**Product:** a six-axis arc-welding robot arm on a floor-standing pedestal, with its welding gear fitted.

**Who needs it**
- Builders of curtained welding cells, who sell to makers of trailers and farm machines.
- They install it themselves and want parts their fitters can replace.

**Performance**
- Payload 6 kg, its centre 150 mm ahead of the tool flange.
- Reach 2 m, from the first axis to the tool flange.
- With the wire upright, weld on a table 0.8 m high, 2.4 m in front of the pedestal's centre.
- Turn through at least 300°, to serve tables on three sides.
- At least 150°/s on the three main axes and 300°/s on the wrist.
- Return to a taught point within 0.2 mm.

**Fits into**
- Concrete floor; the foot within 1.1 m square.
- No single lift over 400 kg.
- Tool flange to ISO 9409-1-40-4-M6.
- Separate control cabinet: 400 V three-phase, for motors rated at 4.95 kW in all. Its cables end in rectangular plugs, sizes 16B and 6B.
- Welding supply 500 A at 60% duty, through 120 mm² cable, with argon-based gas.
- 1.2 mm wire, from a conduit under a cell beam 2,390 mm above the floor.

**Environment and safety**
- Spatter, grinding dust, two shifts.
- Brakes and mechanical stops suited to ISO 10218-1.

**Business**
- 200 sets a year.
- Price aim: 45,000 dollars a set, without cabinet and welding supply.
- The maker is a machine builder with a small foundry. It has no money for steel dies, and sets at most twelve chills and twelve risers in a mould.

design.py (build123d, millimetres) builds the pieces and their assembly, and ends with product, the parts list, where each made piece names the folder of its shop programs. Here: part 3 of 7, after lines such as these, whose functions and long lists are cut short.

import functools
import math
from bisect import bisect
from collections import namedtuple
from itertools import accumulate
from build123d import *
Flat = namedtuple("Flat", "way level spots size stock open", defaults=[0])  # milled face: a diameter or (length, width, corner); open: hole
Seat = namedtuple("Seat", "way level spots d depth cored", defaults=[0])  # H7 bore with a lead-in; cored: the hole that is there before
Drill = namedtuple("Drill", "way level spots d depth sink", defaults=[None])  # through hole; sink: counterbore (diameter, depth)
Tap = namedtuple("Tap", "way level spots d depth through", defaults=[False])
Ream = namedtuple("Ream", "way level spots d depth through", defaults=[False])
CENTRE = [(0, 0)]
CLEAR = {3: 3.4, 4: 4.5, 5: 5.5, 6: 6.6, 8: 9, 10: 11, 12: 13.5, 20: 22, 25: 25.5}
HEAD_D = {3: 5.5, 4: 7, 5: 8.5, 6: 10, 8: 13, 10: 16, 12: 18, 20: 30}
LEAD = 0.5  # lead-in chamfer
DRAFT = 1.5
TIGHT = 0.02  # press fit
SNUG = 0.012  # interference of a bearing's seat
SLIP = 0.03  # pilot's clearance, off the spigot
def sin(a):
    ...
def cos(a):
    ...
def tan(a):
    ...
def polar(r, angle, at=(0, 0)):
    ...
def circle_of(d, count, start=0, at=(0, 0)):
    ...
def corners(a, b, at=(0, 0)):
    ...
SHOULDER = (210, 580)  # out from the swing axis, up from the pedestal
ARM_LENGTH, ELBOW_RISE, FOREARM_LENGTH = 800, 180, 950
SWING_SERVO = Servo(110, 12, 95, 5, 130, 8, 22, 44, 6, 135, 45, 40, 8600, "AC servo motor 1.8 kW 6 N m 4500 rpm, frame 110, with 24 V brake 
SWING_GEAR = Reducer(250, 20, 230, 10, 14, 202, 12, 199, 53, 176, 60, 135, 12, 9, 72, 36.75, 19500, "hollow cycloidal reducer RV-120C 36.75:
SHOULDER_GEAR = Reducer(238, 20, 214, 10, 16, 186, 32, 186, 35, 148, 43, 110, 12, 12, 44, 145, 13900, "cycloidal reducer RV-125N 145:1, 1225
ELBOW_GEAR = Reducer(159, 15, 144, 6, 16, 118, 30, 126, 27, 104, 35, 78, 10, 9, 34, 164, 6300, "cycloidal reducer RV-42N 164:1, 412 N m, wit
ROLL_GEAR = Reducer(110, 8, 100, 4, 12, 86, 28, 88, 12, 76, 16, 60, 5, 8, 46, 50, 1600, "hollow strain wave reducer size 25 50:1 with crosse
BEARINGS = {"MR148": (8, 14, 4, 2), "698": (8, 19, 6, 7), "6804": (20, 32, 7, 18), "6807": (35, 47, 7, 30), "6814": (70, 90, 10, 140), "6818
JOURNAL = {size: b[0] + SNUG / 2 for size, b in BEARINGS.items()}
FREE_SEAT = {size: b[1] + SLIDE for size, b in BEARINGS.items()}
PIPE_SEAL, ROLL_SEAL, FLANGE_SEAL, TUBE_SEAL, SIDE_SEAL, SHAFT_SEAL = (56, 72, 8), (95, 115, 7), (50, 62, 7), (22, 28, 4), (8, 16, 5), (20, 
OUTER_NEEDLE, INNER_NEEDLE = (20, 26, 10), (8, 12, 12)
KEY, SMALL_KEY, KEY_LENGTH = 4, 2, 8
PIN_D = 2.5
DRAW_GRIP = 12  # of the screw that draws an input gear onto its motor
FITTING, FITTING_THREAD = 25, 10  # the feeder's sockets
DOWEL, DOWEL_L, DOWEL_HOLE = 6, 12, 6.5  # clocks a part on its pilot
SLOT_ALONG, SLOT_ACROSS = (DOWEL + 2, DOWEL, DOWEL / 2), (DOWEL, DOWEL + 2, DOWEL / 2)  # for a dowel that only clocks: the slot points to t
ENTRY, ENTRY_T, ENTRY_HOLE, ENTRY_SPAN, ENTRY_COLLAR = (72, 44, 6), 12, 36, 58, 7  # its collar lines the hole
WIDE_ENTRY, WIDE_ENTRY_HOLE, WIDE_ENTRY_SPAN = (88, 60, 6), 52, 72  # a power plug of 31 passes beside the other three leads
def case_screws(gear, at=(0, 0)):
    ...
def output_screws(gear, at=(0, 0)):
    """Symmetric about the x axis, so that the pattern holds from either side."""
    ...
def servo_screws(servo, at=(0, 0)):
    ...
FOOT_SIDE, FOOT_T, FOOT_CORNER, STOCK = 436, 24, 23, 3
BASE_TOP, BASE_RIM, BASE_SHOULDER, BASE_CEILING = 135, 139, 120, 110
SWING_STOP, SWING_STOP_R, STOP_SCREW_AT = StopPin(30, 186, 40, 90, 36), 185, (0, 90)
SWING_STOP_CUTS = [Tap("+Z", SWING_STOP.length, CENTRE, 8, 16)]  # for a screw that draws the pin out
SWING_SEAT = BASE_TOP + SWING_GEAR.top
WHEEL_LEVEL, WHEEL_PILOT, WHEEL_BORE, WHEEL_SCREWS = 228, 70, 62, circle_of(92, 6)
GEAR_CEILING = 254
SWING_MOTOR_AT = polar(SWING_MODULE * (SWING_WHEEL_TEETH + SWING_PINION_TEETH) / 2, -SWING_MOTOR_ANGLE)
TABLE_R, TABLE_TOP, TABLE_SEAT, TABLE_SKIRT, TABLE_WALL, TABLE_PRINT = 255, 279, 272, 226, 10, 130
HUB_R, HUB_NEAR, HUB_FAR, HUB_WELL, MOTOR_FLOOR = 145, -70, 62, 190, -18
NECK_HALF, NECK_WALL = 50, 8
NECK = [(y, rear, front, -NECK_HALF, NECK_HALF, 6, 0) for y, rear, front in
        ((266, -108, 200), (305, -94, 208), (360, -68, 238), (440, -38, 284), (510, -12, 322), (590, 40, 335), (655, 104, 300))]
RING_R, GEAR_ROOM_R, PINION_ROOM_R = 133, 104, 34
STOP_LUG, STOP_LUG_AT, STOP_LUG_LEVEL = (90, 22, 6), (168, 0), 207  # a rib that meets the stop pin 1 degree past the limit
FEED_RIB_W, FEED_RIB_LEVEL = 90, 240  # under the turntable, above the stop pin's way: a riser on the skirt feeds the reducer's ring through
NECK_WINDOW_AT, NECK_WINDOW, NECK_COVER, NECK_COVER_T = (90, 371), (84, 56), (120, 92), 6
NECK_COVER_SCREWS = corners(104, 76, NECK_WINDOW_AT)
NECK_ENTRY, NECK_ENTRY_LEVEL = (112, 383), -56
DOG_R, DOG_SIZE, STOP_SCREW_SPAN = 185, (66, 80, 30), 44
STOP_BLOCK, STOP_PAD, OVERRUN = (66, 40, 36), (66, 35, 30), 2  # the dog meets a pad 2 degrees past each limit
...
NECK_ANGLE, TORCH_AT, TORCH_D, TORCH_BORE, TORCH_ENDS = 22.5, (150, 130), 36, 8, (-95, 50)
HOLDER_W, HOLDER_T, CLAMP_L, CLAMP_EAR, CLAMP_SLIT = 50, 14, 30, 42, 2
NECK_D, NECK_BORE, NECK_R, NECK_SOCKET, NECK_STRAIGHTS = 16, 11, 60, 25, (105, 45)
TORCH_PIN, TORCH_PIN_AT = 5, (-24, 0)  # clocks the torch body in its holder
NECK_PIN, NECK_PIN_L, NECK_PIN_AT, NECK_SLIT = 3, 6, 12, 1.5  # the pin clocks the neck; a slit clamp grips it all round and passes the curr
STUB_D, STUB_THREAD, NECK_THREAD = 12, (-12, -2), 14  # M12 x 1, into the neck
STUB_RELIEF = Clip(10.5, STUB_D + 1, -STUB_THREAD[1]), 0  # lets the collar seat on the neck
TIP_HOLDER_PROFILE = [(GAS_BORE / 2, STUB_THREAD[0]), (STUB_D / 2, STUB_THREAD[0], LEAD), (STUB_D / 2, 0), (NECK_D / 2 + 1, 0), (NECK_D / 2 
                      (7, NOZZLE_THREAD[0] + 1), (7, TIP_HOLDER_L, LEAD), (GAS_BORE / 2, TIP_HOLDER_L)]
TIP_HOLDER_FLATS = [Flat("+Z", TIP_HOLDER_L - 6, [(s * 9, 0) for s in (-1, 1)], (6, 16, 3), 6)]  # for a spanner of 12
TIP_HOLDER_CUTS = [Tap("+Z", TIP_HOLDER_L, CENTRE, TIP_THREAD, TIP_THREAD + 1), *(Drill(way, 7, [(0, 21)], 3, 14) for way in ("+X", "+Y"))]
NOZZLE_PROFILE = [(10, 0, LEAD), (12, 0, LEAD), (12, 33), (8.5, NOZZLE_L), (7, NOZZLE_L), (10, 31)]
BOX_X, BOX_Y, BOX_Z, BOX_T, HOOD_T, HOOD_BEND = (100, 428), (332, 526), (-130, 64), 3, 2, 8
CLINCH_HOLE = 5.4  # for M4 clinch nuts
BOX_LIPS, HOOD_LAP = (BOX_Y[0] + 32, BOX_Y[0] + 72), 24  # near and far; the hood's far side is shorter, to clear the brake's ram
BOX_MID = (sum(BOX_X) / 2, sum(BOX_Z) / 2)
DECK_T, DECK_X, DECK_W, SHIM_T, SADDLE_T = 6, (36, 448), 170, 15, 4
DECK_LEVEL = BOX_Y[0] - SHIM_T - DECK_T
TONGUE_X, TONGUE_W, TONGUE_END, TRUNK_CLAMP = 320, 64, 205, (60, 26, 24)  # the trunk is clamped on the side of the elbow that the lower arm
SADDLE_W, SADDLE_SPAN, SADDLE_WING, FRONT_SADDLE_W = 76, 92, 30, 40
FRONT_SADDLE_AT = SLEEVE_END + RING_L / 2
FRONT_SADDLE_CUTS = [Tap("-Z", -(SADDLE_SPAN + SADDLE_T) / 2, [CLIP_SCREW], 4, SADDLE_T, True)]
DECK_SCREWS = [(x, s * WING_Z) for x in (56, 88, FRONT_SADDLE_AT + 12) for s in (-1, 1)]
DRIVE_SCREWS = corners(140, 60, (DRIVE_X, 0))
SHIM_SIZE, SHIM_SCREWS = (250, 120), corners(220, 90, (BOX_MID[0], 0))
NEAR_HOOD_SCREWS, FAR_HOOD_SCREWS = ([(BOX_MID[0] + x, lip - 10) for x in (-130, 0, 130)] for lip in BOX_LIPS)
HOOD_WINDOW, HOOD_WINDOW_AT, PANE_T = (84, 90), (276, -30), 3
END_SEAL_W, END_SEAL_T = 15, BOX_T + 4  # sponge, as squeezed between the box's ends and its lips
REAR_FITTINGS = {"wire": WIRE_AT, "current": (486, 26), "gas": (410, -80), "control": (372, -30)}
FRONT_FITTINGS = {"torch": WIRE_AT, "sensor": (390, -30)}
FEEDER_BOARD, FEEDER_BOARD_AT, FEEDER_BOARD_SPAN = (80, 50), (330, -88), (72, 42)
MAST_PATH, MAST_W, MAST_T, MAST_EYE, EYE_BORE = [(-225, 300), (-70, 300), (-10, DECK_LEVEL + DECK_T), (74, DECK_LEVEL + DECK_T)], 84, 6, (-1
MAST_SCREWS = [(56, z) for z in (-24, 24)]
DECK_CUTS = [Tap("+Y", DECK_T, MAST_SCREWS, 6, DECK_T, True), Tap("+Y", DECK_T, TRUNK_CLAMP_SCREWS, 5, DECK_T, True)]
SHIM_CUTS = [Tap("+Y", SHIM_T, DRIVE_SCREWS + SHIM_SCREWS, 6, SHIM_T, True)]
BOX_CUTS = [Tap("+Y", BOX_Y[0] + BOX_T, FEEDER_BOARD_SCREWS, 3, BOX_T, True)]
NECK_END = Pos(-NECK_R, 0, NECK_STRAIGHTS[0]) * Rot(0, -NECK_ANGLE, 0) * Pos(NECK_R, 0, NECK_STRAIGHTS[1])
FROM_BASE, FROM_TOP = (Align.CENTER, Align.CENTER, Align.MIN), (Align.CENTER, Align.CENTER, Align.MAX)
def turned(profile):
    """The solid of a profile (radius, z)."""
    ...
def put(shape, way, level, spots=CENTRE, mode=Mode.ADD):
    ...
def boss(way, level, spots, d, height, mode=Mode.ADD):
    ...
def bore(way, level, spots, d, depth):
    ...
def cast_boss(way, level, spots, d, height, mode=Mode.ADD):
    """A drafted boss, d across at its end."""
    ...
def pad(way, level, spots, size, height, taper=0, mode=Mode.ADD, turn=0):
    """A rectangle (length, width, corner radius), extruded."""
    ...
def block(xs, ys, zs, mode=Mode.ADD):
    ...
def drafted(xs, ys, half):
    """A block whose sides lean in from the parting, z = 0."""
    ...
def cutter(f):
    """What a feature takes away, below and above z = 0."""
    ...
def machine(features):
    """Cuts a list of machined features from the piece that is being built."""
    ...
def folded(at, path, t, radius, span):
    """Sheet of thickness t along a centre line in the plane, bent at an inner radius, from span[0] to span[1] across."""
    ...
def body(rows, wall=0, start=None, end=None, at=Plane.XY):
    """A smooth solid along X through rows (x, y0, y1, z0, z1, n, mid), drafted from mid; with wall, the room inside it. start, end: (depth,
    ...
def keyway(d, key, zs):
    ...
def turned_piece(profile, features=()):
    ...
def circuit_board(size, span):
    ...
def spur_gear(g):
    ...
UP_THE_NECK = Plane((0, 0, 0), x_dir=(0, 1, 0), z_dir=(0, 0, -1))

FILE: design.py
@functools.cache
def turret_skin():
    """The casting's outside: turntable, neck and shoulder hub."""
    well, floor = HUB_WELL / 2, MOTOR_FLOOR - STOCK
    with BuildPart() as skin:
        put(turned([(0, TABLE_SKIRT), (TABLE_R, TABLE_SKIRT), (TABLE_R, TABLE_TOP - 12), (TABLE_R - 4, TABLE_TOP - 5), (TABLE_R - 14, TABLE_TOP + 1), (0, TABLE_TOP + 1)]), "+Y", 0)
        add(drafted((-300, 300), (0, TABLE_TOP), 300), mode=Mode.INTERSECT)
        add(body(NECK, at=UP_THE_NECK))
        put(turned([(0, HUB_NEAR), (HUB_R - 9, HUB_NEAR), (HUB_R - 4, HUB_NEAR + 3), (HUB_R - 1.5, HUB_NEAR + 9), (HUB_R, 0), (HUB_R - 2, HUB_FAR + STOCK), (0, HUB_FAR + STOCK)]), "+Z", 0, [SHOULDER])
        pad("+Z", 30, [NECK_WINDOW_AT], (NECK_COVER[0] + 6, NECK_COVER[1] + 6, 12), HUB_FAR + STOCK - 30, DRAFT)
        for at, a in zip(STOP_BLOCKS, STOP_ANGLES):
            pad("+Z", 20, [at], (STOP_BLOCK[0] + 6, STOP_BLOCK[1] + 6, 14), HUB_FAR + STOCK - 20, DRAFT, turn=a)
        pad("-Z", -30, [NECK_ENTRY], (WIDE_ENTRY[0] + 6, WIDE_ENTRY[1] + 6, 10), STOCK - NECK_ENTRY_LEVEL - 30, DRAFT)
        boss("+X", EYE_SEAT, [(EYE_LEVEL, 0)], 36, 36)
        for r, a, wide in HUB_LUGS:
            pad("+Z", 0, [polar(r - 15, a, SHOULDER)], (wide + 30, wide, wide / 2), HUB_LUG_T, DRAFT, turn=a)
        put(turned([(0, HUB_NEAR - 1), (well + 3, HUB_NEAR - 1), (well + 1, HUB_NEAR + 2), (well - 1, floor), (52, floor), (51, 0), (52, 2), (82, 2), (87, 7), (90, HUB_FAR + STOCK + 1), (0, HUB_FAR + STOCK + 1)]),
            "+Z", 0, [SHOULDER], Mode.SUBTRACT)
    return skin.part


@functools.cache
def turret_room():
    """What the cores leave hollow: the turntable's underside, the gear room, the neck and the ring round the hub."""
    low, deck, spigot = SWING_SEAT - STOCK, GEAR_CEILING - 2, SWING_GEAR.spigot / 2 - STOCK
    with BuildPart() as neck:
        add(body(NECK, NECK_WALL, at=UP_THE_NECK))
        block((-300, 400), (0, TABLE_TOP + 2), (-99, 99), Mode.SUBTRACT)
        put(turned([(100, -58), (HUB_R - 16, -58), (HUB_R - 10, -52), (HUB_R - 9, 0), (HUB_R - 10, 44), (HUB_R - 16, 50), (100, 50)]), "+Z", 0, [SHOULDER])
        put(turned([(0, -70), (105, -70), (105, 24), (123, 32), (123, 70), (0, 70)]), "+Z", 0, [SHOULDER], Mode.SUBTRACT)
        for at, a in zip(STOP_BLOCKS, STOP_ANGLES):
            pad("+Z", 30, [at], (STOP_BLOCK[0], 30, 15), 24, mode=Mode.SUBTRACT, turn=a)
        pad("+Z", 30, [NECK_WINDOW_AT], (*NECK_WINDOW, 12), 60, DRAFT)
    with BuildPart() as room:
        put(turned([(0, TABLE_PRINT), (TABLE_R + 6, TABLE_PRINT), (TABLE_R + 6, TABLE_SKIRT + 1), (TABLE_R - TABLE_WALL, TABLE_SKIRT + 1), (TABLE_R - TABLE_WALL, deck), (TABLE_R - TABLE_WALL - 8, deck + 8), (RING_R + 8, deck + 8),
                    (RING_R, deck), (RING_R, low), (spigot, low), (spigot, SWING_SEAT + 16), (GEAR_ROOM_R, SWING_SEAT + 22), (GEAR_ROOM_R, deck), (30, deck), (30, TABLE_TOP + 10), (0, TABLE_TOP + 10)]), "+Y", 0)
        with BuildPart(mode=Mode.SUBTRACT):
            boss("+Y", WHEEL_LEVEL - 14, [SWING_MOTOR_AT], 2 * PINION_ROOM_R + 20, 50)
            boss("+Y", 0, CENTRE, 2 * RING_R - 20, 300, Mode.SUBTRACT)
            boss("+Y", deck, [SWING_MOTOR_AT], SWING_SERVO.pcd + 24, 12)
            pad("-Y", deck + 10, [STOP_LUG_AT], STOP_LUG, deck + 10 - STOP_LUG_LEVEL)
            pad("-Y", deck + 10, [(0, (RING_R + TABLE_R - TABLE_WALL) / 2)], (FEED_RIB_W, TABLE_R - RING_R + 2 * TABLE_WALL, 3), deck + 10 - FEED_RIB_LEVEL, DRAFT)
        boss("+Y", WHEEL_LEVEL - 4, [SWING_MOTOR_AT], 2 * PINION_ROOM_R, deck - WHEEL_LEVEL + 4)
        add(neck.part)
    return room.part


def make_turret():
    with BuildPart() as turret:
        add(turret_skin())
        boss("+Y", 140, CENTRE, 2 * TABLE_R - 30, TABLE_SKIRT - 130)  # the ring and the stop lug hang below the skirt
        add(turret_room(), mode=Mode.SUBTRACT)
        machine(TURRET_TOOLING + TURRET_CUTS + TURRET_DRILLING)
    return turret.part


def stop_pin_profile(pin):
    shank, r = (pin.shank - SLIP) / 2, pin.d / 2
    return [(0, 0), (shank, 0, 1), (shank, pin.socket), (r, pin.socket + (pin.shank - pin.d) / 2), (r, pin.length, 1), (0, pin.length)]


def make_swing_stop_pin():
    return turned_piece(stop_pin_profile(SWING_STOP), SWING_STOP_CUTS)


def make_elbow_stop_pin():
    return turned_piece(stop_pin_profile(ELBOW_STOP))


def make_stop_block():
    with BuildPart() as stop:
        pad("+Z", 0, CENTRE, (*STOP_BLOCK[:2], 2), STOP_BLOCK[2])
        machine(STOP_BLOCK_CUTS)
    return stop.part


def make_neck_cover():
    with BuildPart() as cover:
        pad("+Z", 0, CENTRE, (*NECK_COVER, 9), NECK_COVER_T)
        bore("+Z", NECK_COVER_T, [(x - NECK_WINDOW_AT[0], y - NECK_WINDOW_AT[1]) for x, y in NECK_COVER_SCREWS], CLEAR[5], NECK_COVER_T)
        bore("+Z", NECK_COVER_T, CENTRE, ENTRY_HOLE, NECK_COVER_T)
        machine(NECK_COVER_CUTS)
    return cover.part


# ---------------------------------------------------------------- lower arm
@functools.cache
def lower_arm_skin():
    rise = ARM_WEB - ARM_NEAR + STOCK
    with BuildPart() as skin:
        add(body(ARM, **ARM_ENDS))
        for at, d in zip(ARM_AXES, ARM_BOSSES):
            cast_boss("-Z", ARM_WEB, [at], d, rise)
        pad("-Z", ARM_WEB, [(sum(PLATE_X) / 2, 0)], (PLATE_X[1] - PLATE_X[0] + 4, PLATE_W + 4, 12), rise, DRAFT)
        pad("-Z", ARM_WEB, [(DOG_R - 15, 0)], (160, DOG_SIZE[1] + 10, 12), rise, DRAFT)
        cast_boss("+Z", ARM_FAR - 20, ARM_AXES, CAP_D + 4, 20 + STOCK)
        cast_boss("+Z", ARM_FAR - 12, CLAMP_SPOTS, 30, 12)
    return skin.part


def arm_prints():
    cast_boss("+Z", ARM_MID, ARM_AXES, ARM_MOUTH - 9, 75)
    for at, size in ARM_WINDOWS:
        pad("-Z", ARM_MID - 10, [at], (*size, 16), 62, DRAFT)


@functools.cache
def lower_arm_room():
    """The core: the hollow of the arm, with prints through its mouths and windows."""
    with BuildPart() as room:
        add(body(ARM, ARM_WALL, **ARM_ENDS))
        for at, gear in zip(ARM_AXES, (SHOULDER_GEAR, ELBOW_GEAR)):
            cast_boss("+Z", ARM_NEAR, [at], gear.out + 6, ARM_WEB + 2 - ARM_NEAR, Mode.SUBTRACT)
        pad("+Z", ARM_NEAR, [(DOG_R, 0)], (30, STOP_SCREW_SPAN + 30, 15), 30, DRAFT, Mode.SUBTRACT)
        cast_boss("+Z", ARM_NEAR, PLATE_SCREWS, 30, 25, Mode.SUBTRACT)
        cast_boss("-Z", ARM_FAR, ARM_AXES, CAP_D, 22, Mode.SUBTRACT)
        cast_boss("-Z", ARM_FAR, CLAMP_SPOTS, 24, 18, Mode.SUBTRACT)
        arm_prints()
    return room.part


def make_lower_arm():
    with BuildPart() as arm:
        add(lower_arm_skin())
        add(lower_arm_room(), mode=Mode.SUBTRACT)
        machine(ARM_TOOLING + ARM_CUTS)
    return arm.part


def make_arm_plate():
    with BuildPart() as plate:
        pad("+Z", 0, [(sum(PLATE_X) / 2, 0)], (PLATE_X[1] - PLATE_X[0], PLATE_W, 10), PLATE_T)
        pad("+Z", 0, PLATE_SLOTS, (*PLATE_SLOT, PLATE_SLOT[1] / 2), PLATE_T, mode=Mode.SUBTRACT)
        pad("+Z", 0, PLATE_WINDOWS, PLATE_WINDOW, PLATE_T, mode=Mode.SUBTRACT)
        pad("+Z", 0, [PLATE_EYE_AT], PLATE_EYE, PLATE_T, mode=Mode.SUBTRACT)
        for spots, d in ((PLATE_TIES, PLATE_TIE_D), (PLATE_SPOTS, PLATE_SPOT_D), (PLATE_SCREWS, CLEAR[8])):
            bore("+Z", PLATE_T, spots, d, PLATE_T)
    return plate.part

def make_arm_cap():
    return turned_piece(CAP_PROFILE, CAP_CUTS)


def make_stop_dog():
    with BuildPart() as dog:
        pad("+Z", 0, CENTRE, (*DOG_SIZE[:2], DOG_CORNER), DOG_SIZE[2])
        machine(DOG_CUTS)
    return dog.part


# ---------------------------------------------------------------- elbow
@functools.cache
def elbow_housing_skin():
    well, floor = ELBOW_WELL / 2, MOTOR_FLOOR - STOCK
    with BuildPart() as skin:
        add(body(HOUSING))
        add(drafted((ELBOW_REAR - 4, ELBOW_NOSE + 4), (0, 300), 90), mode=Mode.INTERSECT)
        add(turned([(0, -ELBOW_HALF + 1), (ELBOW_R - 2, -ELBOW_HALF + 1), (ELBOW_R, 0), (ELBOW_R - 1, 8), (ELBOW_R - 8, 15), (87, 22), (85, ELBOW_HALF - 1), (0, ELBOW_HALF - 1)]))
        pad("+Z", 0, [polar(ELBOW_ZERO[0] - 8, EAR_ANGLE)], (37, 21, 10.5), ELBOW_HALF - 1, DRAFT, turn=EAR_ANGLE)
        cast_boss("+Z", 0, [ELBOW_STOP_AT], ELBOW_STOP_BOSS, ELBOW_HALF - 1)
        pad("-Z", -30, [LID_AT], (LID[0] + 6, LID[1] + 6, 10), -LID_LEVEL - 28, DRAFT)
        add(turned([(0, -80), (well, -80), (well - 2, floor - 6), (well - 8, floor), (32, floor), (31, 0), (32, 2), (49, 2), (54, 7), (56, 80), (0, 80)]), mode=Mode.SUBTRACT)
    return skin.part


@functools.cache
def elbow_housing_room():
    """The core: gear room, bulkhead bore, hollow and nose, with a print at each end."""
    with BuildPart() as room:
        add(body(HOUSING_ROOM))
        boss("+Z", -90, CENTRE, 2 * ELBOW_R - 8, 180, Mode.SUBTRACT)
        cast_boss("-Z", ELBOW_FAR, [ELBOW_STOP_AT], ELBOW_STOP_BOSS - 2, ELBOW_STOP.socket + 6, Mode.SUBTRACT)
        add(body(GEAR_ROOM))
        boss("+X", 40, [SPINE_AT], 38, 40)
        boss("+X", 210, [SPINE_AT], NOSE_BORE - 2 * STOCK, 80)
    return room.part


def make_elbow_housing():
    with BuildPart() as housing:
        add(elbow_housing_skin())
        add(elbow_housing_room(), mode=Mode.SUBTRACT)
        machine(HOUSING_TOOLING + HOUSING_CUTS)
    return housing.part


def make_well_cover():
    with BuildPart() as cover:
        Cylinder(WELL_COVER / 2, WELL_COVER_T, align=FROM_BASE)
        pad("+Z", 0, CENTRE, (WELL_WINDOW, WELL_WINDOW, 2), WELL_COVER_T, mode=Mode.SUBTRACT)
        bore("+Z", WELL_COVER_T, WELL_SCREWS, CLEAR[4], WELL_COVER_T)
        bore("+Z", WELL_COVER_T, ELBOW_PLUGS, GREASE_PIPE_HOLE, WELL_COVER_T)
    return cover.part


def make_inspection_lid():
    with BuildPart() as lid:
        pad("+Z", 0, [LID_AT], (*LID, 7), LID_T)
        bore("+Z", LID_T, LID_SCREWS, CLEAR[4], LID_T)
    return lid.part


def make_motor_plate():
    with BuildPart() as plate:
        pad("+X", MOTOR_FACE, [MOTOR_PLATE_AT], MOTOR_PLATE, MOTOR_PLATE_T)
        machine(MOTOR_PLATE_CUTS)
    return plate.part


@functools.cache
def motor_cover_skin():
    with BuildPart() as skin:
        pad("-X", MOTOR_FACE + 2, [MOTOR_PLATE_AT], MOTOR_PLATE, COVER_DEPTH + 2, 1.1)
        fillet(skin.faces().sort_by(Axis.X)[0].edges(), COVER_EDGE)
        pad("-X", MOTOR_FACE + 2, [(COVER_GROMMET[1], 6 - ELBOW_HALF - COVER_PANEL_RISE)], (COVER_PANEL[1], 12, 4), COVER_PANEL[0], 1.1)
    return skin.part


@functools.cache
def motor_cover_room():
    inside = tuple(v - k * COVER_WALL for v, k in zip(MOTOR_PLATE, (2, 2, 1)))
    with BuildPart() as room:
        pad("-X", MOTOR_FACE + 2, [MOTOR_PLATE_AT], inside, COVER_DEPTH + 2 - COVER_WALL, 1.1)
        fillet(room.faces().sort_by(Axis.X)[0].edges(), COVER_EDGE - COVER_WALL)
        cast_boss("+X", COVER_END, PILLARS, 14, COVER_BOSS, Mode.SUBTRACT)
        pad("+X", COVER_END, [COVER_ENTRY], (ENTRY[0], ENTRY[1] + 2, 14), COVER_BOSS, DRAFT, Mode.SUBTRACT)
    return room.part


def make_motor_cover():
    with BuildPart() as cover:
        add(motor_cover_skin())
        add(motor_cover_room(), mode=Mode.SUBTRACT)
        machine(MOTOR_COVER_CUTS)
    return cover.part


def make_roll_pinion():
    return spur_gear(ROLL_PINION)


def make_roll_wheel():
    return spur_gear(ROLL_WHEEL)


def make_bend_pinion():
    return spur_gear(BEND_PINION)


def make_bend_wheel():
    return spur_gear(BEND_WHEEL)


def make_twist_pinion():
    return spur_gear(TWIST_PINION)


def make_twist_wheel():
    return spur_gear(TWIST_WHEEL)


def bearing_plate(d, bore_d, t, holes):
    """A flat ring that is screwed over a bearing's outer ring."""
    with BuildPart() as plate:
        Cylinder(d / 2, t, align=FROM_BASE)
        bore("+Z", t, CENTRE, bore_d, t)
        bore("+Z", t, holes, CLEAR[4], t)
    return plate.part


def make_bearing_retainer():
    return bearing_plate(RETAINER_D, RETAINER_BORE, RETAINER_T, RETAINER_SCREWS)


# ---------------------------------------------------------------- forearm
def make_sleeve():
    return turned_piece(SLEEVE_PROFILE, SLEEVE_CUTS)


def make_nose_ring():
    return turned_piece(RING_PROFILE, RING_CUTS)


def make_forearm_hub():
    return turned_piece(HUB_PROFILE, HUB_CUTS)


def make_forearm_tube():
    return turned_piece(TUBE_PROFILE, TUBE_CUTS)


def make_seal_track():
    return turned_piece(TRACK_PROFILE)


def make_nose_plate():
    return bearing_plate(TUBE_NOSE_D, NOSE_PLATE_BORE, NOSE_PLATE_T, NOSE_PLATE_SCREWS)


def end_seat(d, depth, inside, end, way):
    """The corners of a seat in a tube's end, from inside outward."""
    return [(inside / 2, end - way * depth), (d / 2, end - way * depth), (d / 2, end, 0.3)]


def stepped(*steps):
    """The corners of a shaft's outside, from steps (diameter, end); the ends and the shoulders have a lead-in."""
    out = [(steps[0][0] / 2, 0, 0.3)]
    for (d, z), (after, _) in zip(steps, steps[1:]):
        out += [(d / 2, z, *[0.3] * (d > after + 1)), (after / 2, z, *[0.3] * (after > d + 1))]
    return out + [(steps[-1][0] / 2, steps[-1][1], 0.3)]


MINIATURE_SEAT = FREE_SEAT["MR148"], BEARINGS["MR148"][2], HOLLOW_BORE
OUTER_PROFILE = [*end_seat(OUTER_NEEDLE[1] - TIGHT, SHAFT_SEAL_AT + SHAFT_SEAL[2], OUTER_BORE, 0, -1),
                 *stepped((OUTER_D + SNUG, ROLL_WHEEL.length + BEARINGS["6807"][2]), (OUTER_TUBE, OUTER_L - 20), (OUTER_D - SLIP, OUTER_L)), (OUTER_BORE / 2, OUTER_L)]
HOLLOW_PROFILE = [*end_seat(*MINIATURE_SEAT, 0, -1),  # up to its journal the hollow shaft slides through its bearing
                  *stepped((HOLLOW_END - SLIP, BEND_WHEEL_AT + BEND_WHEEL.length - HOLLOW_START), (HOLLOW_D - SNUG, ROLL_FACE - HOLLOW_START), (HOLLOW_D + SNUG, HOLLOW_L - SPIGOT_L), (HOLLOW_END + SPIGOT_FIT, HOLLOW_L)),
                  (HOLLOW_BORE / 2, HOLLOW_L, 0.3)]
NEEDLE_SEAT = INNER_NEEDLE[1] - TIGHT
MITRE_PROFILE = [(HOLLOW_BORE / 2, NEEDLE_AT + INNER_NEEDLE[2]), (NEEDLE_SEAT / 2, NEEDLE_AT + INNER_NEEDLE[2]), (NEEDLE_SEAT / 2, NEEDLE_AT, 0.3), (HOLLOW_END / 2, NEEDLE_AT), (HOLLOW_END / 2, 0, 0.3),
                 *stepped((MITRE_SHAFT_D, HUB_END + TUBE_NOSE - BEARINGS["6804"][2] - MITRE_START), (HOLLOW_D + SNUG, MITRE_L - BEARINGS["MR148"][2]), (HOLLOW_D - SLIP, MITRE_L)),  # the gear's press spares the seat inside
                 *end_seat(*MINIATURE_SEAT, MITRE_L, 1)[::-1]]
INNER_PROFILE = [(0, 0), *stepped((INNER_D - TIGHT, HOLLOW_START - INNER_START), (JOURNAL["MR148"], HOLLOW_START + BEARINGS["MR148"][2] - INNER_START),
                                  (INNER_D - SNUG / 2, MITRE_START + MITRE_L - BEARINGS["MR148"][2] - INNER_START), (JOURNAL["MR148"], INNER_L)), (0, INNER_L)]  # h6 where the needles run


def grooved_shaft(profile, features, clip, face):
    with BuildPart() as shaft:
        add(turned(profile))
        add(make_ring(clip.groove, clip.outside, clip.width).moved(Pos(0, 0, face - clip.width)), mode=Mode.SUBTRACT)
        machine(features)
    return shaft.part


def make_outer_shaft():
    return turned_piece(OUTER_PROFILE, OUTER_CUTS)


def make_hollow_shaft():
    return grooved_shaft(HOLLOW_PROFILE, HOLLOW_CUTS, *HOLLOW_GROOVE)


def make_mitre_shaft():
    return turned_piece(MITRE_PROFILE, MITRE_CUTS)


def make_inner_shaft():
    return grooved_shaft(INNER_PROFILE, INNER_CUTS + INNER_PIN_HOLE, *INNER_GROOVE)


# ---------------------------------------------------------------- wrist
@functools.cache
def wrist_fork_skin():
    with BuildPart() as skin:
        with BuildSketch():
            with BuildLine():
                ThreePointArc((0, -FORK_R), (FORK_R, 0), (0, FORK_R))
                ThreePointArc((-BELT_SPAN, FORK_R), (-BELT_SPAN - FORK_R, 0), (-BELT_SPAN, -FORK_R))
                for s in (-1, 1):
                    ThreePointArc((0, s * FORK_R), (-BELT_SPAN / 2, s * (FORK_WAIST + 2)), (-BELT_SPAN, s * FORK_R))
            make_face()
        extrude(amount=FORK_FACE + FORK_STOCK, both=True, taper=1.1)
        put(turned([(0, -2), (TUBE_D / 2, -2), (TUBE_D / 2, 22), (FORK_R - 3, 60), (FORK_WAIST - 6, 100), (0, 100)]), "+X", FORK_REAR - STOCK)
        add(drafted((FORK_REAR - STOCK - 1, 100), (-100, 100), 70), mode=Mode.INTERSECT)
    return skin.part


@functools.cache
def wrist_fork_room():
    """The cores: the gap between the fork's arms, and the room of the mitre gears."""
    with BuildPart() as room:
        pad("+Y", -80, [(FORK_CROTCH + 110, 0)], (220, 2 * FORK_GAP, 14), 160)
        pad("+X", FORK_REAR + 26, CENTRE, (76, 2 * FORK_GAP - 2, 26), FORK_CROTCH - FORK_REAR - 36)
        boss("+X", FORK_REAR - 45, CENTRE, TUBE_SPIGOT - 2 * STOCK, 80)
    return room.part


def make_wrist_fork():
    with BuildPart() as fork:
        add(wrist_fork_skin())
        add(wrist_fork_room(), mode=Mode.SUBTRACT)
        machine(FORK_CUTS + FORK_PLUGS)
    return fork.part


@functools.cache
def side_cover_skin():
    with BuildPart() as skin:
        add(body(SIDE_COVER, **SIDE_ENDS))
        split(bisect_by=Plane.XY.offset(SIDE_PARTING))
    return skin.part


@functools.cache
def side_cover_room():
    with BuildPart() as room:
        add(body(SIDE_COVER, SIDE_WALL, **SIDE_ENDS))
        for x, y in SIDE_SCREWS:
            pad("-Z", SIDE_H, [(x, y * 1.2)], (18, 34, 8.5), SIDE_H + 5, DRAFT, Mode.SUBTRACT)
        split(bisect_by=Plane.XY.offset(SIDE_PARTING))
    return room.part


def make_side_cover():
    with BuildPart() as cover:
        add(side_cover_skin())
        add(side_cover_room(), mode=Mode.SUBTRACT)
        machine(SIDE_COVER_CUTS)
    return cover.part


def make_bearing_cartridge():
    return turned_piece(CARTRIDGE_PROFILE, CARTRIDGE_CUTS)


def side_shaft_profile(mitre, stock=0):
    """stock: left on the long journal for the grinder; the lip seal runs on it."""
    start, r = mitre.back - 12, JOURNAL["698"] / 2
    return [(0, start), (r, start, 0.3), (r, mitre.back), (5.5, mitre.back), (5.5, CARTRIDGE_NOSE), (r + stock, CARTRIDGE_NOSE), (r + stock, SIDE_SHAFT_END, 0.3 + stock), (0, SIDE_SHAFT_END)]


def side_shaft_cuts(mitre):
    return [Drill("+X", INNER_D / 2, [(0, mitre.back - MITRE_PIN), (0, PULLEY_AT + PULLEY_PIN)], PIN_D, INNER_D)]


def make_bend_shaft():
    return turned_piece(side_shaft_profile(LARGE_MITRE), side_shaft_cuts(LARGE_MITRE))


def make_cross_shaft():
    return turned_piece(side_shaft_profile(SMALL_MITRE), side_shaft_cuts(SMALL_MITRE))


def make_idler_post():
    return turned_piece(IDLER_PROFILE, IDLER_CUTS)


def make_wrist_body():
    with BuildPart() as wrist:
        Cylinder(BODY_HALF, 2 * BODY_HALF)
        block((0, BODY_FRONT + 2), (-BODY_HALF, BODY_HALF), (-BODY_HALF, BODY_HALF))
        split(bisect_by=Plane.YZ.offset(BODY_FRONT), keep=Keep.BOTTOM)
        machine(BODY_CUTS + BODY_PLUGS)
    return wrist.part


def make_nose_cap():
    return turned_piece(NOSE_PROFILE, NOSE_CUTS)


def make_tool_flange():
    return turned_piece(TOOL_PROFILE, TOOL_CUTS)


# ---------------------------------------------------------------- torch
def make_insulating_flange():
    return turned_piece(INSULATOR_PROFILE, INSULATOR_CUTS)


HOLDER_LEVEL = INSULATOR_T + SENSOR_L
ON_CLAMP = Pos(TORCH_AT[0], 0, TORCH_AT[1]) * Rot(0, -NECK_ANGLE, 0)
HOLDER_KNEE = TORCH_AT[0] - (TORCH_AT[1] - CLAMP_L / 2 / cos(NECK_ANGLE) - HOLDER_LEVEL) / tan(NECK_ANGLE)
CLAMP_SCREWS = [polar(z, 90 + NECK_ANGLE, polar(CLAMP_EAR - 13, NECK_ANGLE, TORCH_AT)) for z in (-7, 7)]
HOLDER_CUTS = [Drill("+Z", HOLDER_LEVEL + HOLDER_T, HOLDER_SCREWS, CLEAR[5], HOLDER_T), Drill("+Y", HOLDER_W / 2, CLAMP_SCREWS, CLEAR[6], HOLDER_W / 2, (11, 8)),
               Tap("-Y", -HOLDER_W / 2, CLAMP_SCREWS, 6, HOLDER_W / 2, True), Ream("+Z", HOLDER_LEVEL + HOLDER_T, HOLDER_DOWELS[:1], DOWEL, HOLDER_T, True),
               Flat("+Z", HOLDER_LEVEL - 0.5, HOLDER_DOWELS[1:], SLOT_ACROSS, HOLDER_T + 0.5)]
CLAMP_CUTS = [Seat("+Z", 0, CENTRE, TORCH_D, CLAMP_L + 1), Ream("+Z", 0, [TORCH_PIN_AT], TORCH_PIN, CLAMP_L, True)]  # from the clamp's top face


def holder_outline():
    """The holder from the side: a foot on the sensor, and a rising arm that ends in the clamp."""
    low, high = ((ON_CLAMP * Pos(CLAMP_EAR, 0, s * CLAMP_L / 2)).position for s in (-1, 1))
    root = (ON_CLAMP * Pos(-CLAMP_EAR, 0, CLAMP_L / 2)).position
    return [(-24, HOLDER_LEVEL), (HOLDER_KNEE, HOLDER_LEVEL), (low.X, low.Z), (high.X, high.Z), (root.X, root.Z), (28, HOLDER_LEVEL + HOLDER_T), (-24, HOLDER_LEVEL + HOLDER_T)]


def holder_blank():
    with BuildPart() as blank:
        with BuildSketch(Plane.XZ) as outline:
            Polygon(*holder_outline(), align=None)
            fillet(outline.vertices().sort_by_distance((28, HOLDER_LEVEL + HOLDER_T))[0], 12)
        extrude(amount=HOLDER_W / 2, both=True)
    return blank.part


def make_torch_holder():
    with BuildPart() as holder:
        add(holder_blank())
        add([cutter(f).moved(ON_CLAMP * Pos(*f.spots[0], CLAMP_L / 2)) for f in CLAMP_CUTS], mode=Mode.SUBTRACT)
        with Locations(ON_CLAMP):
            Box(2 * CLAMP_EAR, CLAMP_SLIT, 2 * CLAMP_L, align=(Align.MIN, Align.CENTER, Align.CENTER), mode=Mode.SUBTRACT)
        machine(HOLDER_CUTS)
    return holder.part


def swan_neck(outside, inside, start=0):
    with BuildPart() as neck:
        with BuildLine(Plane.XZ):
            Line((0, start), (0, NECK_STRAIGHTS[0]))
            swan = CenterArc((-NECK_R, NECK_STRAIGHTS[0]), NECK_R, 0, NECK_ANGLE)
            PolarLine(swan @ 1, NECK_STRAIGHTS[1], 90 + NECK_ANGLE)
        with BuildSketch(Plane.XY.offset(start)):
            Circle(outside / 2)
            Circle(inside / 2, mode=Mode.SUBTRACT)
        sweep()
    return neck.part


def make_torch_neck():
    with BuildPart() as neck:
        add(swan_neck(NECK_D, NECK_BORE))
        with Locations(NECK_END):
            Cylinder(STUB_D / 2, NECK_THREAD, align=FROM_TOP, mode=Mode.SUBTRACT)
        bore("-X", -NECK_D / 2, [(0, NECK_PIN_AT)], NECK_PIN, NECK_D / 2)
    return neck.part


def make_tip_holder():
    return grooved_shaft(TIP_HOLDER_PROFILE, TIP_HOLDER_FLATS + TIP_HOLDER_CUTS, *STUB_RELIEF)


def make_gas_nozzle():
    return turned_piece(NOZZLE_PROFILE)

# ---------------------------------------------------------------- wire feeder
def saddle(level, x, width, foot_holes, screw, wing_holes):
    """A hat section from a pad on the arm up to the feeder's deck."""
    low, high, side, tip = level + SADDLE_T / 2, DECK_LEVEL - SADDLE_T / 2, SADDLE_SPAN / 2, SADDLE_SPAN / 2 + SADDLE_WING
    with BuildPart() as piece:
        add(folded(Plane.YZ, [(high, -tip), (high, -side), (low, -side), (low, side), (high, side), (high, tip)], SADDLE_T, SADDLE_T, (x - width / 2, x + width / 2)))
        bore("+Y", level + SADDLE_T, foot_holes, CLEAR[screw], SADDLE_T)
        bore("+Y", DECK_LEVEL, wing_holes, CLEAR[6], SADDLE_T)
    return piece.part


FRONT_SADDLE_SCREWS = [(SLEEVE_END + along, across) for across, along in RING_PAD_SCREWS]


def make_rear_saddle():
    return saddle(ELBOW_PAD, 72, SADDLE_W, SADDLE_SCREWS, 6, DECK_SCREWS[:4])


def make_front_saddle():
    with BuildPart() as piece:
        add(saddle(ELBOW_RISE + RING_PAD, FRONT_SADDLE_AT + 2, FRONT_SADDLE_W, FRONT_SADDLE_SCREWS, 5, DECK_SCREWS[4:]))
        machine(FRONT_SADDLE_CUTS)
    return piece.part


def make_feeder_deck():
    with BuildPart() as deck:
        pad("+Y", 0, [(sum(DECK_X) / 2, 0)], (DECK_X[1] - DECK_X[0], DECK_W, 10), DECK_T)
        pad("+Y", 0, [(TONGUE_X, TONGUE_END / 2)], (TONGUE_W, TONGUE_END, 6), DECK_T)
        bore("+Y", DECK_T, SHIM_SCREWS + DECK_SCREWS, CLEAR[6], DECK_T)
        machine(DECK_CUTS)
    return deck.part


def make_feeder_insulator():
    with BuildPart() as shim:
        pad("+Y", 0, [(BOX_MID[0], 0)], (*SHIM_SIZE, 8), SHIM_T)
        machine(SHIM_CUTS)
    return shim.part


def make_feeder_box():
    """A floor with two tall ends and two low lips."""
    t, (x0, x1), (y0, y1), (z0, z1) = BOX_T, BOX_X, BOX_Y, BOX_Z
    floor, top, lips = y0 + t / 2, y1 - HOOD_BEND / 2 - HOOD_T, (z0 + HOOD_T + t / 2, z1 - HOOD_T - t / 2)
    with BuildPart() as box:
        add(folded(Plane.XY, [(x0 + t / 2, top), (x0 + t / 2, floor), (x1 - t / 2, floor), (x1 - t / 2, top)], t, t, (lips[0] + 1.5 * t + 1, lips[1] - 1.5 * t - 1)))
        add(folded(Plane.YZ, [(BOX_LIPS[0], lips[0]), (floor, lips[0]), (floor, lips[1]), (BOX_LIPS[1], lips[1])], t, t, (x0 + 2 * t + 4, x1 - 2 * t - 4)))
        bore("-X", x0, list(REAR_FITTINGS.values()), CLEAR[FITTING], t)
        bore("+X", x1, list(FRONT_FITTINGS.values()), CLEAR[FITTING], t)
        bore("-Y", y0, DRIVE_SCREWS, CLEAR[6], t)
        bore("-Z", z0, NEAR_HOOD_SCREWS, CLINCH_HOLE, HOOD_T + t)
        bore("+Z", z1, FAR_HOOD_SCREWS, CLINCH_HOLE, HOOD_T + t)
        machine(BOX_CUTS)
    return box.part


def make_feeder_hood():
    t, (near, far), y1, (z0, z1) = HOOD_T, (lip - HOOD_LAP for lip in BOX_LIPS), BOX_Y[1], BOX_Z
    with BuildPart() as hood:
        add(folded(Plane.YZ, [(near, z0 + t / 2), (y1 - t / 2, z0 + t / 2), (y1 - t / 2, z1 - t / 2), (far, z1 - t / 2)], t, HOOD_BEND, (BOX_X[0] - 3, BOX_X[1] + 3)))
        pad("-Y", y1, [HOOD_WINDOW_AT], (*HOOD_WINDOW, 6), t, mode=Mode.SUBTRACT)
        bore("-Z", z0, NEAR_HOOD_SCREWS, CLEAR[4], t)
        bore("+Z", z1, FAR_HOOD_SCREWS, CLEAR[4], t)
    return hood.part


def make_hood_window():
    with BuildPart() as pane:
        pad("+Z", 0, CENTRE, (HOOD_WINDOW[0] + 24, HOOD_WINDOW[1] + 24, 8), PANE_T)
    return pane.part


def make_end_seal():
    """An arch that fills the slots between a tall end and the hood; its feet fill the box's corners down to the floor."""
    top, (z0, z1), gap = BOX_Y[1] - HOOD_T, (BOX_Z[0] + HOOD_T, BOX_Z[1] - HOOD_T), 2 * BOX_T + 1
    with BuildPart() as seal:
        block((0, END_SEAL_T), (BOX_Y[0], top), (z0, z1))
        fillet(seal.edges().filter_by(Axis.X).group_by(Axis.Y)[-1], HOOD_BEND)
        block((0, END_SEAL_T), (BOX_Y[0], top - END_SEAL_W), (z0 + END_SEAL_W, z1 - END_SEAL_W), Mode.SUBTRACT)
        block((0, END_SEAL_T), (BOX_Y[0], BOX_Y[0] + gap), (z0 + gap, z1 - gap), Mode.SUBTRACT)  # clears the floor and its bend
    return seal.part


def make_feeder_board():
    return circuit_board(FEEDER_BOARD, FEEDER_BOARD_SPAN)


def make_hose_mast():
    with BuildPart() as mast:
        add(folded(Plane.XY, [(x, y + MAST_T / 2) for x, y in MAST_PATH], MAST_T, MAST_T + 2, (-MAST_W / 2, MAST_W / 2)))
        bore("+Y", MAST_PATH[0][1] + MAST_T, [MAST_EYE], EYE_BORE, MAST_T)
        bore("+Y", MAST_PATH[-1][1] + MAST_T, MAST_SCREWS, CLEAR[6], MAST_T)
    return mast.part


# ---------------------------------------------------------------- bought: servo motors; the flange lies on z = 0, the shaft points up, the plugs to +y
def servo_housing(s, top, length):
    """The square body, notched at its corners for the screws."""
    notch = s.side - s.pcd * cos(45) + HEAD_D[s.screw] + 2
    with BuildPart() as housing:
        with BuildSketch(Plane.XY.offset(top)):
            Rectangle(s.side, s.side)
            with Locations(*corners(s.side, s.side)):
                RectangleRounded(notch, notch, notch / 5, mode=Mode.SUBTRACT)
        extrude(amount=-length)
    return housing.part


def plug_levels(s):
    return -s.stator - s.brake / 2, -s.stator - s.brake - s.encoder / 2


def plug_reach(s):
    return s.side * (0.84 if s.side >= 80 else 0.7)


def servo_plug(s, z):
    w = 0.14 * s.side
    block((-w, w), (0.3 * s.side, 0.7 * s.side), (z - w, z + w))
    if s.side >= 80:
        boss("+Y", 0.7 * s.side, [(0, z)], 1.7 * w, plug_reach(s) - 0.7 * s.side)


@functools.cache
def make_servo_stator(s):
    with BuildPart() as stator:
        pad("-Z", 0, CENTRE, (s.side, s.side, s.side / 20), s.flange)
        add(servo_housing(s, -s.flange, s.stator - s.flange))
        add(turned([(0, 0), (s.pilot / 2, 0), (s.pilot / 2, s.spigot, LEAD), (0, s.spigot)]))
        bore("+Z", -s.flange - 4, CENTRE, 0.56 * s.side, s.stator - s.flange - 12)
        bore("+Z", s.spigot, CENTRE, s.shaft + 0.06, s.stator + s.spigot)
        bore("+Z", 0, servo_screws(s), CLEAR[s.screw], s.flange)
    return stator.part


@functools.cache
def make_servo_brake(s):
    with BuildPart() as brake:
        add(servo_housing(s, -s.stator, s.brake))
        servo_plug(s, plug_levels(s)[0])
        bore("+Z", -s.stator - 6, CENTRE, 0.68 * s.side, 5)
        bore("+Z", -s.stator, CENTRE, s.shaft + 1, s.brake)
    return brake.part


@functools.cache
def make_servo_encoder(s):
    top = -s.stator - s.brake
    with BuildPart() as encoder:
        add(turned([(0, top), (0.42 * s.side, top), (0.4 * s.side, top - s.encoder, s.side / 25), (0, top - s.encoder)]))
        servo_plug(s, plug_levels(s)[1])
        bore("+Z", top, CENTRE, 0.56 * s.side, s.encoder - 4)
    return encoder.part


def shaft_r(s):
    return (s.shaft - TIGHT) / 2


def centre_thread(s):
    """Diameter and depth of the thread in the end of a large motor's shaft."""
    return (s.screw, 2 * s.screw + 3) if s.side >= 80 else None


@functools.cache
def make_servo_rotor(s):
    """Shaft with key, magnets, brake disc and code disc."""
    r, back = shaft_r(s), -s.stator - s.brake
    with BuildPart() as rotor:
        add(turned([(0, back - 8), (r, back - 8), (r, s.reach, LEAD), (0, s.reach)]))
        boss("-Z", -s.flange - 6, CENTRE, 0.56 * s.side - 1, s.stator - s.flange - 16)
        boss("-Z", -s.stator - 6.3, CENTRE, 0.66 * s.side, 4.4)
        boss("-Z", back - 6, CENTRE, 0.45 * s.side, 2)
        block((0, r + s.key / 2), (-s.key / 2, s.key / 2), (s.spigot + 6, s.reach - 5))
        if centre_thread(s):
            bore("+Z", s.reach, CENTRE, *centre_thread(s))
    return rotor.part


RUN = 0.05  # between the parts of a unit
O_RING = 2.5


def race(g):
    """Radius and levels of the main bearings between case and output."""
    return (min(g.spigot, g.body) + g.out) / 4, 8 - g.rear, g.front - 8


def reducer_outside(g):
    spigot, body_r = (g.spigot - SLIP) / 2, (g.body - SLIP) / 2
    return [(spigot, -g.rear, LEAD), (spigot, 0), (g.d / 2, 0, LEAD), (g.d / 2, g.flange, LEAD), (body_r, g.flange), (body_r, g.front, LEAD)]


def output_depth(g):
    return 2 * g.out_screw + 2


def make_cycloid_case(g):
    (r, low, high), hub = race(g), g.out / 2 + RUN
    with BuildPart() as case:
        add(turned([(hub, -g.rear), *reducer_outside(g), (hub, g.front), (hub, high + RUN), (r + RUN, high + RUN), (r + RUN, low - RUN), (hub, low - RUN)]))
        add(turned([(g.spigot / 2 - 2, -8), (g.spigot / 2 + 1, -8), (g.spigot / 2 + 1, -4.6), (g.spigot / 2 - 2, -4.6)]), mode=Mode.SUBTRACT)
        bore("+Z", g.flange, case_screws(g), CLEAR[g.screw], g.flange)
    return case.part


def make_cycloid_output(g):
    (r, low, high), hub = race(g), (g.out - SLIP) / 2
    with BuildPart() as output:
        add(turned([(g.bore / 2, -g.rear), (hub, -g.rear), (hub, low), (r, low), (r, high), (hub, high), (hub, g.top, LEAD), (g.bore / 2, g.top)]))
        bore("+Z", g.top, output_screws(g), g.out_screw, output_depth(g))
    return output.part


def make_input_gear(g, s):
    """The reducer's sun shaft, keyed on the motor and drawn onto it by a screw."""
    start, end = s.spigot + 2, ARM_SEAT - MOTOR_FLOOR - 8
    with BuildPart() as gear:
        add(turned([(s.shaft / 2, start, LEAD), (g.bore / 2 - 1, start, 1), (g.bore / 2 - 1, end, 1), (0, end), (0, s.reach), (s.shaft / 2, s.reach)]))
        keyway(s.shaft, s.key, (start, s.reach))
        machine([Drill("+Z", end, CENTRE, CLEAR[s.screw], end - s.reach, (HEAD_D[s.screw] + 2, end - s.reach - DRAW_GRIP))])
    return gear.part


def make_swing_input():
    """The reducer's hollow sun, with a flange for the wheel."""
    low, flange, r = BASE_RIM + 3, WHEEL_LEVEL - 18, SWING_GEAR.bore / 2 - RUN
    with BuildPart() as sun:
        add(turned([(WHEEL_BORE / 2, low), (r, low), (r, flange), (54, flange), (54, WHEEL_LEVEL), ((WHEEL_PILOT - SLIP) / 2, WHEEL_LEVEL), ((WHEEL_PILOT - SLIP) / 2, WHEEL_LEVEL + 3, LEAD), (WHEEL_BORE / 2, WHEEL_LEVEL + 3)]))
        bore("+Z", WHEEL_LEVEL, WHEEL_SCREWS, 6, 15)
    return sun.part


def wave_sizes(g):
    """Radius of the flexspline, its mouth and its floor, and the radius of the input."""
    return g.out / 2 - 2.5, 3 - g.rear, g.top - 18, g.bore / 2 - 1 if g.bore else INNER_D / 2


def make_wave_case(g):
    (cup, mouth, floor, shaft), hub = wave_sizes(g), g.out / 2 + RUN
    with BuildPart() as case:
        add(turned([(shaft + RUN, -g.rear), *reducer_outside(g), (hub, g.front), (hub, floor + 10 + RUN), (hub + 3, floor + 10 + RUN), (hub + 3, floor + 3 - RUN), (hub, floor + 3 - RUN), (hub, mouth + 12),
                    (cup + 1, mouth + 12), (cup + 1, mouth - 1), (shaft + RUN, mouth - 1)]))
        bore("+Z", g.flange, case_screws(g), CLEAR[g.screw], g.flange)
    return case.part


def make_wave_output(g):
    """Flexspline and the inner ring of the crossed roller bearing."""
    (cup, mouth, floor, _), hub = wave_sizes(g), (g.out - SLIP) / 2
    with BuildPart() as output:
        add(turned([(cup, mouth), (cup + 0.8, mouth), (cup + 0.8, floor), (hub, floor), (hub, floor + 3), (hub + 3, floor + 3), (hub + 3, floor + 10), (hub, floor + 10), (hub, g.top, LEAD),
                    (g.bore / 2, g.top), (g.bore / 2, floor), (cup, floor)]))
        bore("+Z", g.top, output_screws(g), g.out_screw, output_depth(g))
    return output.part


def make_roll_generator():
    (cup, mouth, floor, r), socket = wave_sizes(ROLL_GEAR), ROLL_WHEEL_AT + OUTER_L + 1 - ROLL_SEAT
    rear, front, collar = mouth - 1 + RUN, floor - RUN, r + 5
    with BuildPart() as generator:
        add(turned([(OUTER_D / 2, socket - 20, LEAD), (r, socket - 20), (r, rear), (collar, rear), (collar, mouth), (cup - 0.2, mouth), (cup - 0.2, mouth + 9), (r, mouth + 9),
                    (r, front - 4), (collar, front - 4), (collar, front), (r, front), (r, 8), (13, 8), (13, socket), (OUTER_D / 2, socket)]))
        keyway(OUTER_D, KEY, (socket - 20, socket - 3))
    return generator.part


def make_wave_generator(g, end, pin, collar):
    """Cam on an input shaft that ends at "end", with a pin hole and a collar."""
    cup, mouth, _, r = wave_sizes(g)
    with BuildPart() as generator:
        add(turned([(0, end), (r, end, 0.3), (r, mouth), (cup - 0.2, mouth), (cup - 0.2, mouth + 8), (0, mouth + 8)]))
        if collar:
            boss("+Z", collar, CENTRE, 11, -g.rear - collar - 1)
        bore("+X", r, [(0, pin)], PIN_D, 2 * r)
    return generator.part


# ---------------------------------------------------------------- bought: gears, belts, bearings, seals
@functools.cache
def make_mitre(m, bore_d):
    """Zerol bevel gear of 45 degrees, its apex at the origin; the large bore takes a key, the small one a pin."""
    pitch, curve = m.module * m.teeth / 2, m.module * m.teeth / 2 / cos(45) * sin(20) * cos(20) ** 3

    def heel(h):
        return pitch + h * cos(45), pitch - h * sin(45)

    heights = [k * m.module for k in (-1.5, -0.4, 0.35, 1)]
    half = [m.module * (math.pi / 4 - 0.06) - h * tan(20) - h * h / 2 / curve for h in heights]
    rim = [Vector(heel(h)[0], s * w, heel(h)[1]) for s in (1, -1) for h, w in list(zip(heights, half))[::s]]
    tooth = Solid.make_loft([Wire.make_polygon([p * k for p in rim]) for k in (1, m.toe)], ruled=True)
    root, back = heel(-1.25 * m.module), heel(-3 * m.module)
    toe = heel(-2 * m.module)
    with BuildPart() as gear:
        add(turned([(bore_d / 2, toe[1] * m.toe), (toe[0] * m.toe, toe[1] * m.toe), (root[0] * m.toe, root[1] * m.toe), root, back, (m.hub / 2, back[1]), (m.hub / 2, m.back), (bore_d / 2, m.back, 0.3)]))
        add([tooth.moved(Rot(0, 0, k * 360 / m.teeth)) for k in range(m.teeth)])
        if bore_d > INNER_D:
            keyway(bore_d, KEY, (0, m.back))
        else:
            bore("+X", m.hub / 2, [(0, m.back - MITRE_PIN)], PIN_D, m.hub)
    return gear.part


def belt_grooves(r, teeth, low, high):
    boss("+Z", low, circle_of(2 * r - 0.6, teeth), 1.9, high - low, Mode.SUBTRACT)


@functools.cache
def make_pulley(flanged):
    """Without its outer flange, the belt slips on from the side."""
    r, rim, low, high = INNER_D / 2, PULLEY_R + 2, BELT_AT - 0.5, BELT_AT + BELT_W + 0.5
    outer = [(PULLEY_R, high), (rim, high), (rim, high + 1)] if flanged else [(PULLEY_R, high + 1)]
    with BuildPart() as pulley:
        add(turned([(r, 0, 0.3), (5.5, 0), (5.5, 1), (8, 1), (8, low - 1), (rim, low - 1), (rim, low), (PULLEY_R, low), *outer, (r, high + 1)]))
        belt_grooves(PULLEY_R, PULLEY_TEETH, low, outer[0][1])
        bore("+X", 8, [(0, PULLEY_PIN)], PIN_D, 16)
    return pulley.part


@functools.cache
def make_belt(*wheels):
    """Round wheels (x, y, radius), anticlockwise; one that presses on the belt's back has a negative radius."""
    wheels = [(x, y, r if r > 0 else r - BELT_T - 0.02) for x, y, r in wheels]
    turns = [math.degrees(math.atan2(b[1] - a[1], b[0] - a[0]) - math.acos((a[2] - b[2]) / math.dist(a[:2], b[:2]))) for a, b in zip(wheels, wheels[1:] + wheels[:1])]
    with BuildPart() as belt:
        with BuildSketch():
            for grow, mode in ((BELT_T, Mode.ADD), (0.02, Mode.SUBTRACT)):
                with BuildLine():
                    arcs = [ThreePointArc(*(polar(r + grow, on + (off - on) % math.copysign(360, r) * t, (x, y)) for t in (0, 0.5, 1)))
                            for (x, y, r), on, off in zip(wheels, turns[-1:] + turns, turns)]
                    for a, b in zip(arcs, arcs[1:] + arcs[:1]):
                        Line(a @ 1, b @ 0)
                make_face(mode=mode)
        extrude(amount=BELT_W)
    return belt.part


@functools.cache
def make_ring(bore_d, outside, width, edge=0.0):
    corner = (edge,) if edge else ()
    return turned([(bore_d / 2, 0), (outside / 2, 0, *corner), (outside / 2, width, *corner), (bore_d / 2, width)])


def make_inner_ring(size):
    d, outside, width, _ = BEARINGS[size]
    return make_ring(d, d + 0.32 * (outside - d), width)


def make_outer_ring(size):
    d, outside, width, _ = BEARINGS[size]
    return make_ring(d + 0.32 * (outside - d) + 0.06, outside, width, 0.3)


def make_needle_bearing(size):
    return make_ring(size[0] + 0.06, size[1], size[2], 0.3)


def make_lip_seal(size):
    """Its open side, toward the grease, looks up."""
    r, out, w = size[0] / 2, size[1] / 2, size[2]
    t = min(1.5, (out - r) / 4)
    return turned([(out, 0, t / 3), (out, w), (out - t, w), (out - t, t), (r + 4 * t / 3, t), (r + 4 * t / 3, w - 4 * t / 3), (r, w - 4 * t / 3), (r, w - 2 * t), (r + 2 * t / 3, 0)])


def make_clip(clip, gap):
    with BuildPart() as ring:
        add(make_ring(clip.groove, clip.outside, clip.width))
        block((-clip.outside, 0), (-gap / 2, gap / 2), (0, clip.width), Mode.SUBTRACT)
    return ring.part


def make_o_ring(g):
    with BuildPart() as ring:
        Torus((g.spigot - 4 + O_RING) / 2, O_RING / 2)
    return ring.part


# ---------------------------------------------------------------- bought: fasteners and fittings
def hexagon(level, flats, height, mode=Mode.ADD):
    with BuildSketch(Plane.XY.offset(level)) as outline:
        RegularPolygon(flats / 2, 6, major_radius=False)
    extrude(outline.sketch, height, mode=mode)


def screw_sizes(spec):
    return tuple(int(v) for v in spec.split("M")[1].split("x"))


@functools.cache
def make_screw(spec):
    d, length = screw_sizes(spec)
    shank = [(0, -length), (d / 2, -length, min(0.12 * d, 0.6)), (d / 2, 0)]
    head = {"ISO4762": [(HEAD_D[d] / 2, 0), (HEAD_D[d] / 2, d, d / 10), (0, d)], "ISO7380": [(0.95 * d, 0), (0.95 * d, 0.1 * d), (0.75 * d, 0.35 * d), (0.4 * d, 0.55 * d), (0, 0.55 * d)], "ISO4026": [(0, 0)]}[spec[:7]]
    with BuildPart() as screw:
        add(turned(shank + head))
        hexagon(head[-1][1], d * (0.8 if spec[:7] == "ISO4762" else 0.5), -0.45 * d, Mode.SUBTRACT)
    return screw.part


@functools.cache
def make_pin(d, length):
    return turned([(0, 0), (d / 2, 0, d / 10), (d / 2, length, d / 10), (0, length)])


def make_diamond_pin(d, length):
    """One half is pressed in; the free half keeps a land on each side of the x axis, so that its hole may stray along x."""
    tight, free = (d + TIGHT) / 2, (d - SNUG) / 2
    with BuildPart() as pin:
        add(turned([(0, 0), (tight, 0, d / 10), (tight, length / 2 - 1), (0.35 * d, length / 2 - 1), (0.35 * d, length / 2 + 1), (free, length / 2 + 1), (free, length, d / 10), (0, length)]))
        with BuildSketch(Plane.XY.offset(length / 2)) as relief:
            Circle(d)
            Polygon((0.4 * d, 0), (0, 0.7 * d), (-0.4 * d, 0), (0, -0.7 * d), align=None, mode=Mode.SUBTRACT)
        extrude(relief.sketch, length, mode=Mode.SUBTRACT)
    return pin.part


@functools.cache
def make_nut(d, flats, height, collar=0):
    with BuildPart() as nut:
        hexagon(0, flats, height)
        if collar:
            boss("+Z", height, CENTRE, 0.9 * flats, collar)
        bore("+Z", height + collar, CENTRE, d, height + collar)
    return nut.part


@functools.cache
def make_clinch_nut():
    return turned([(2, -0.9), (CLINCH_HOLE / 2, -0.9), (CLINCH_HOLE / 2, 0), (3.95, 0), (3.95, 2), (2, 2)])
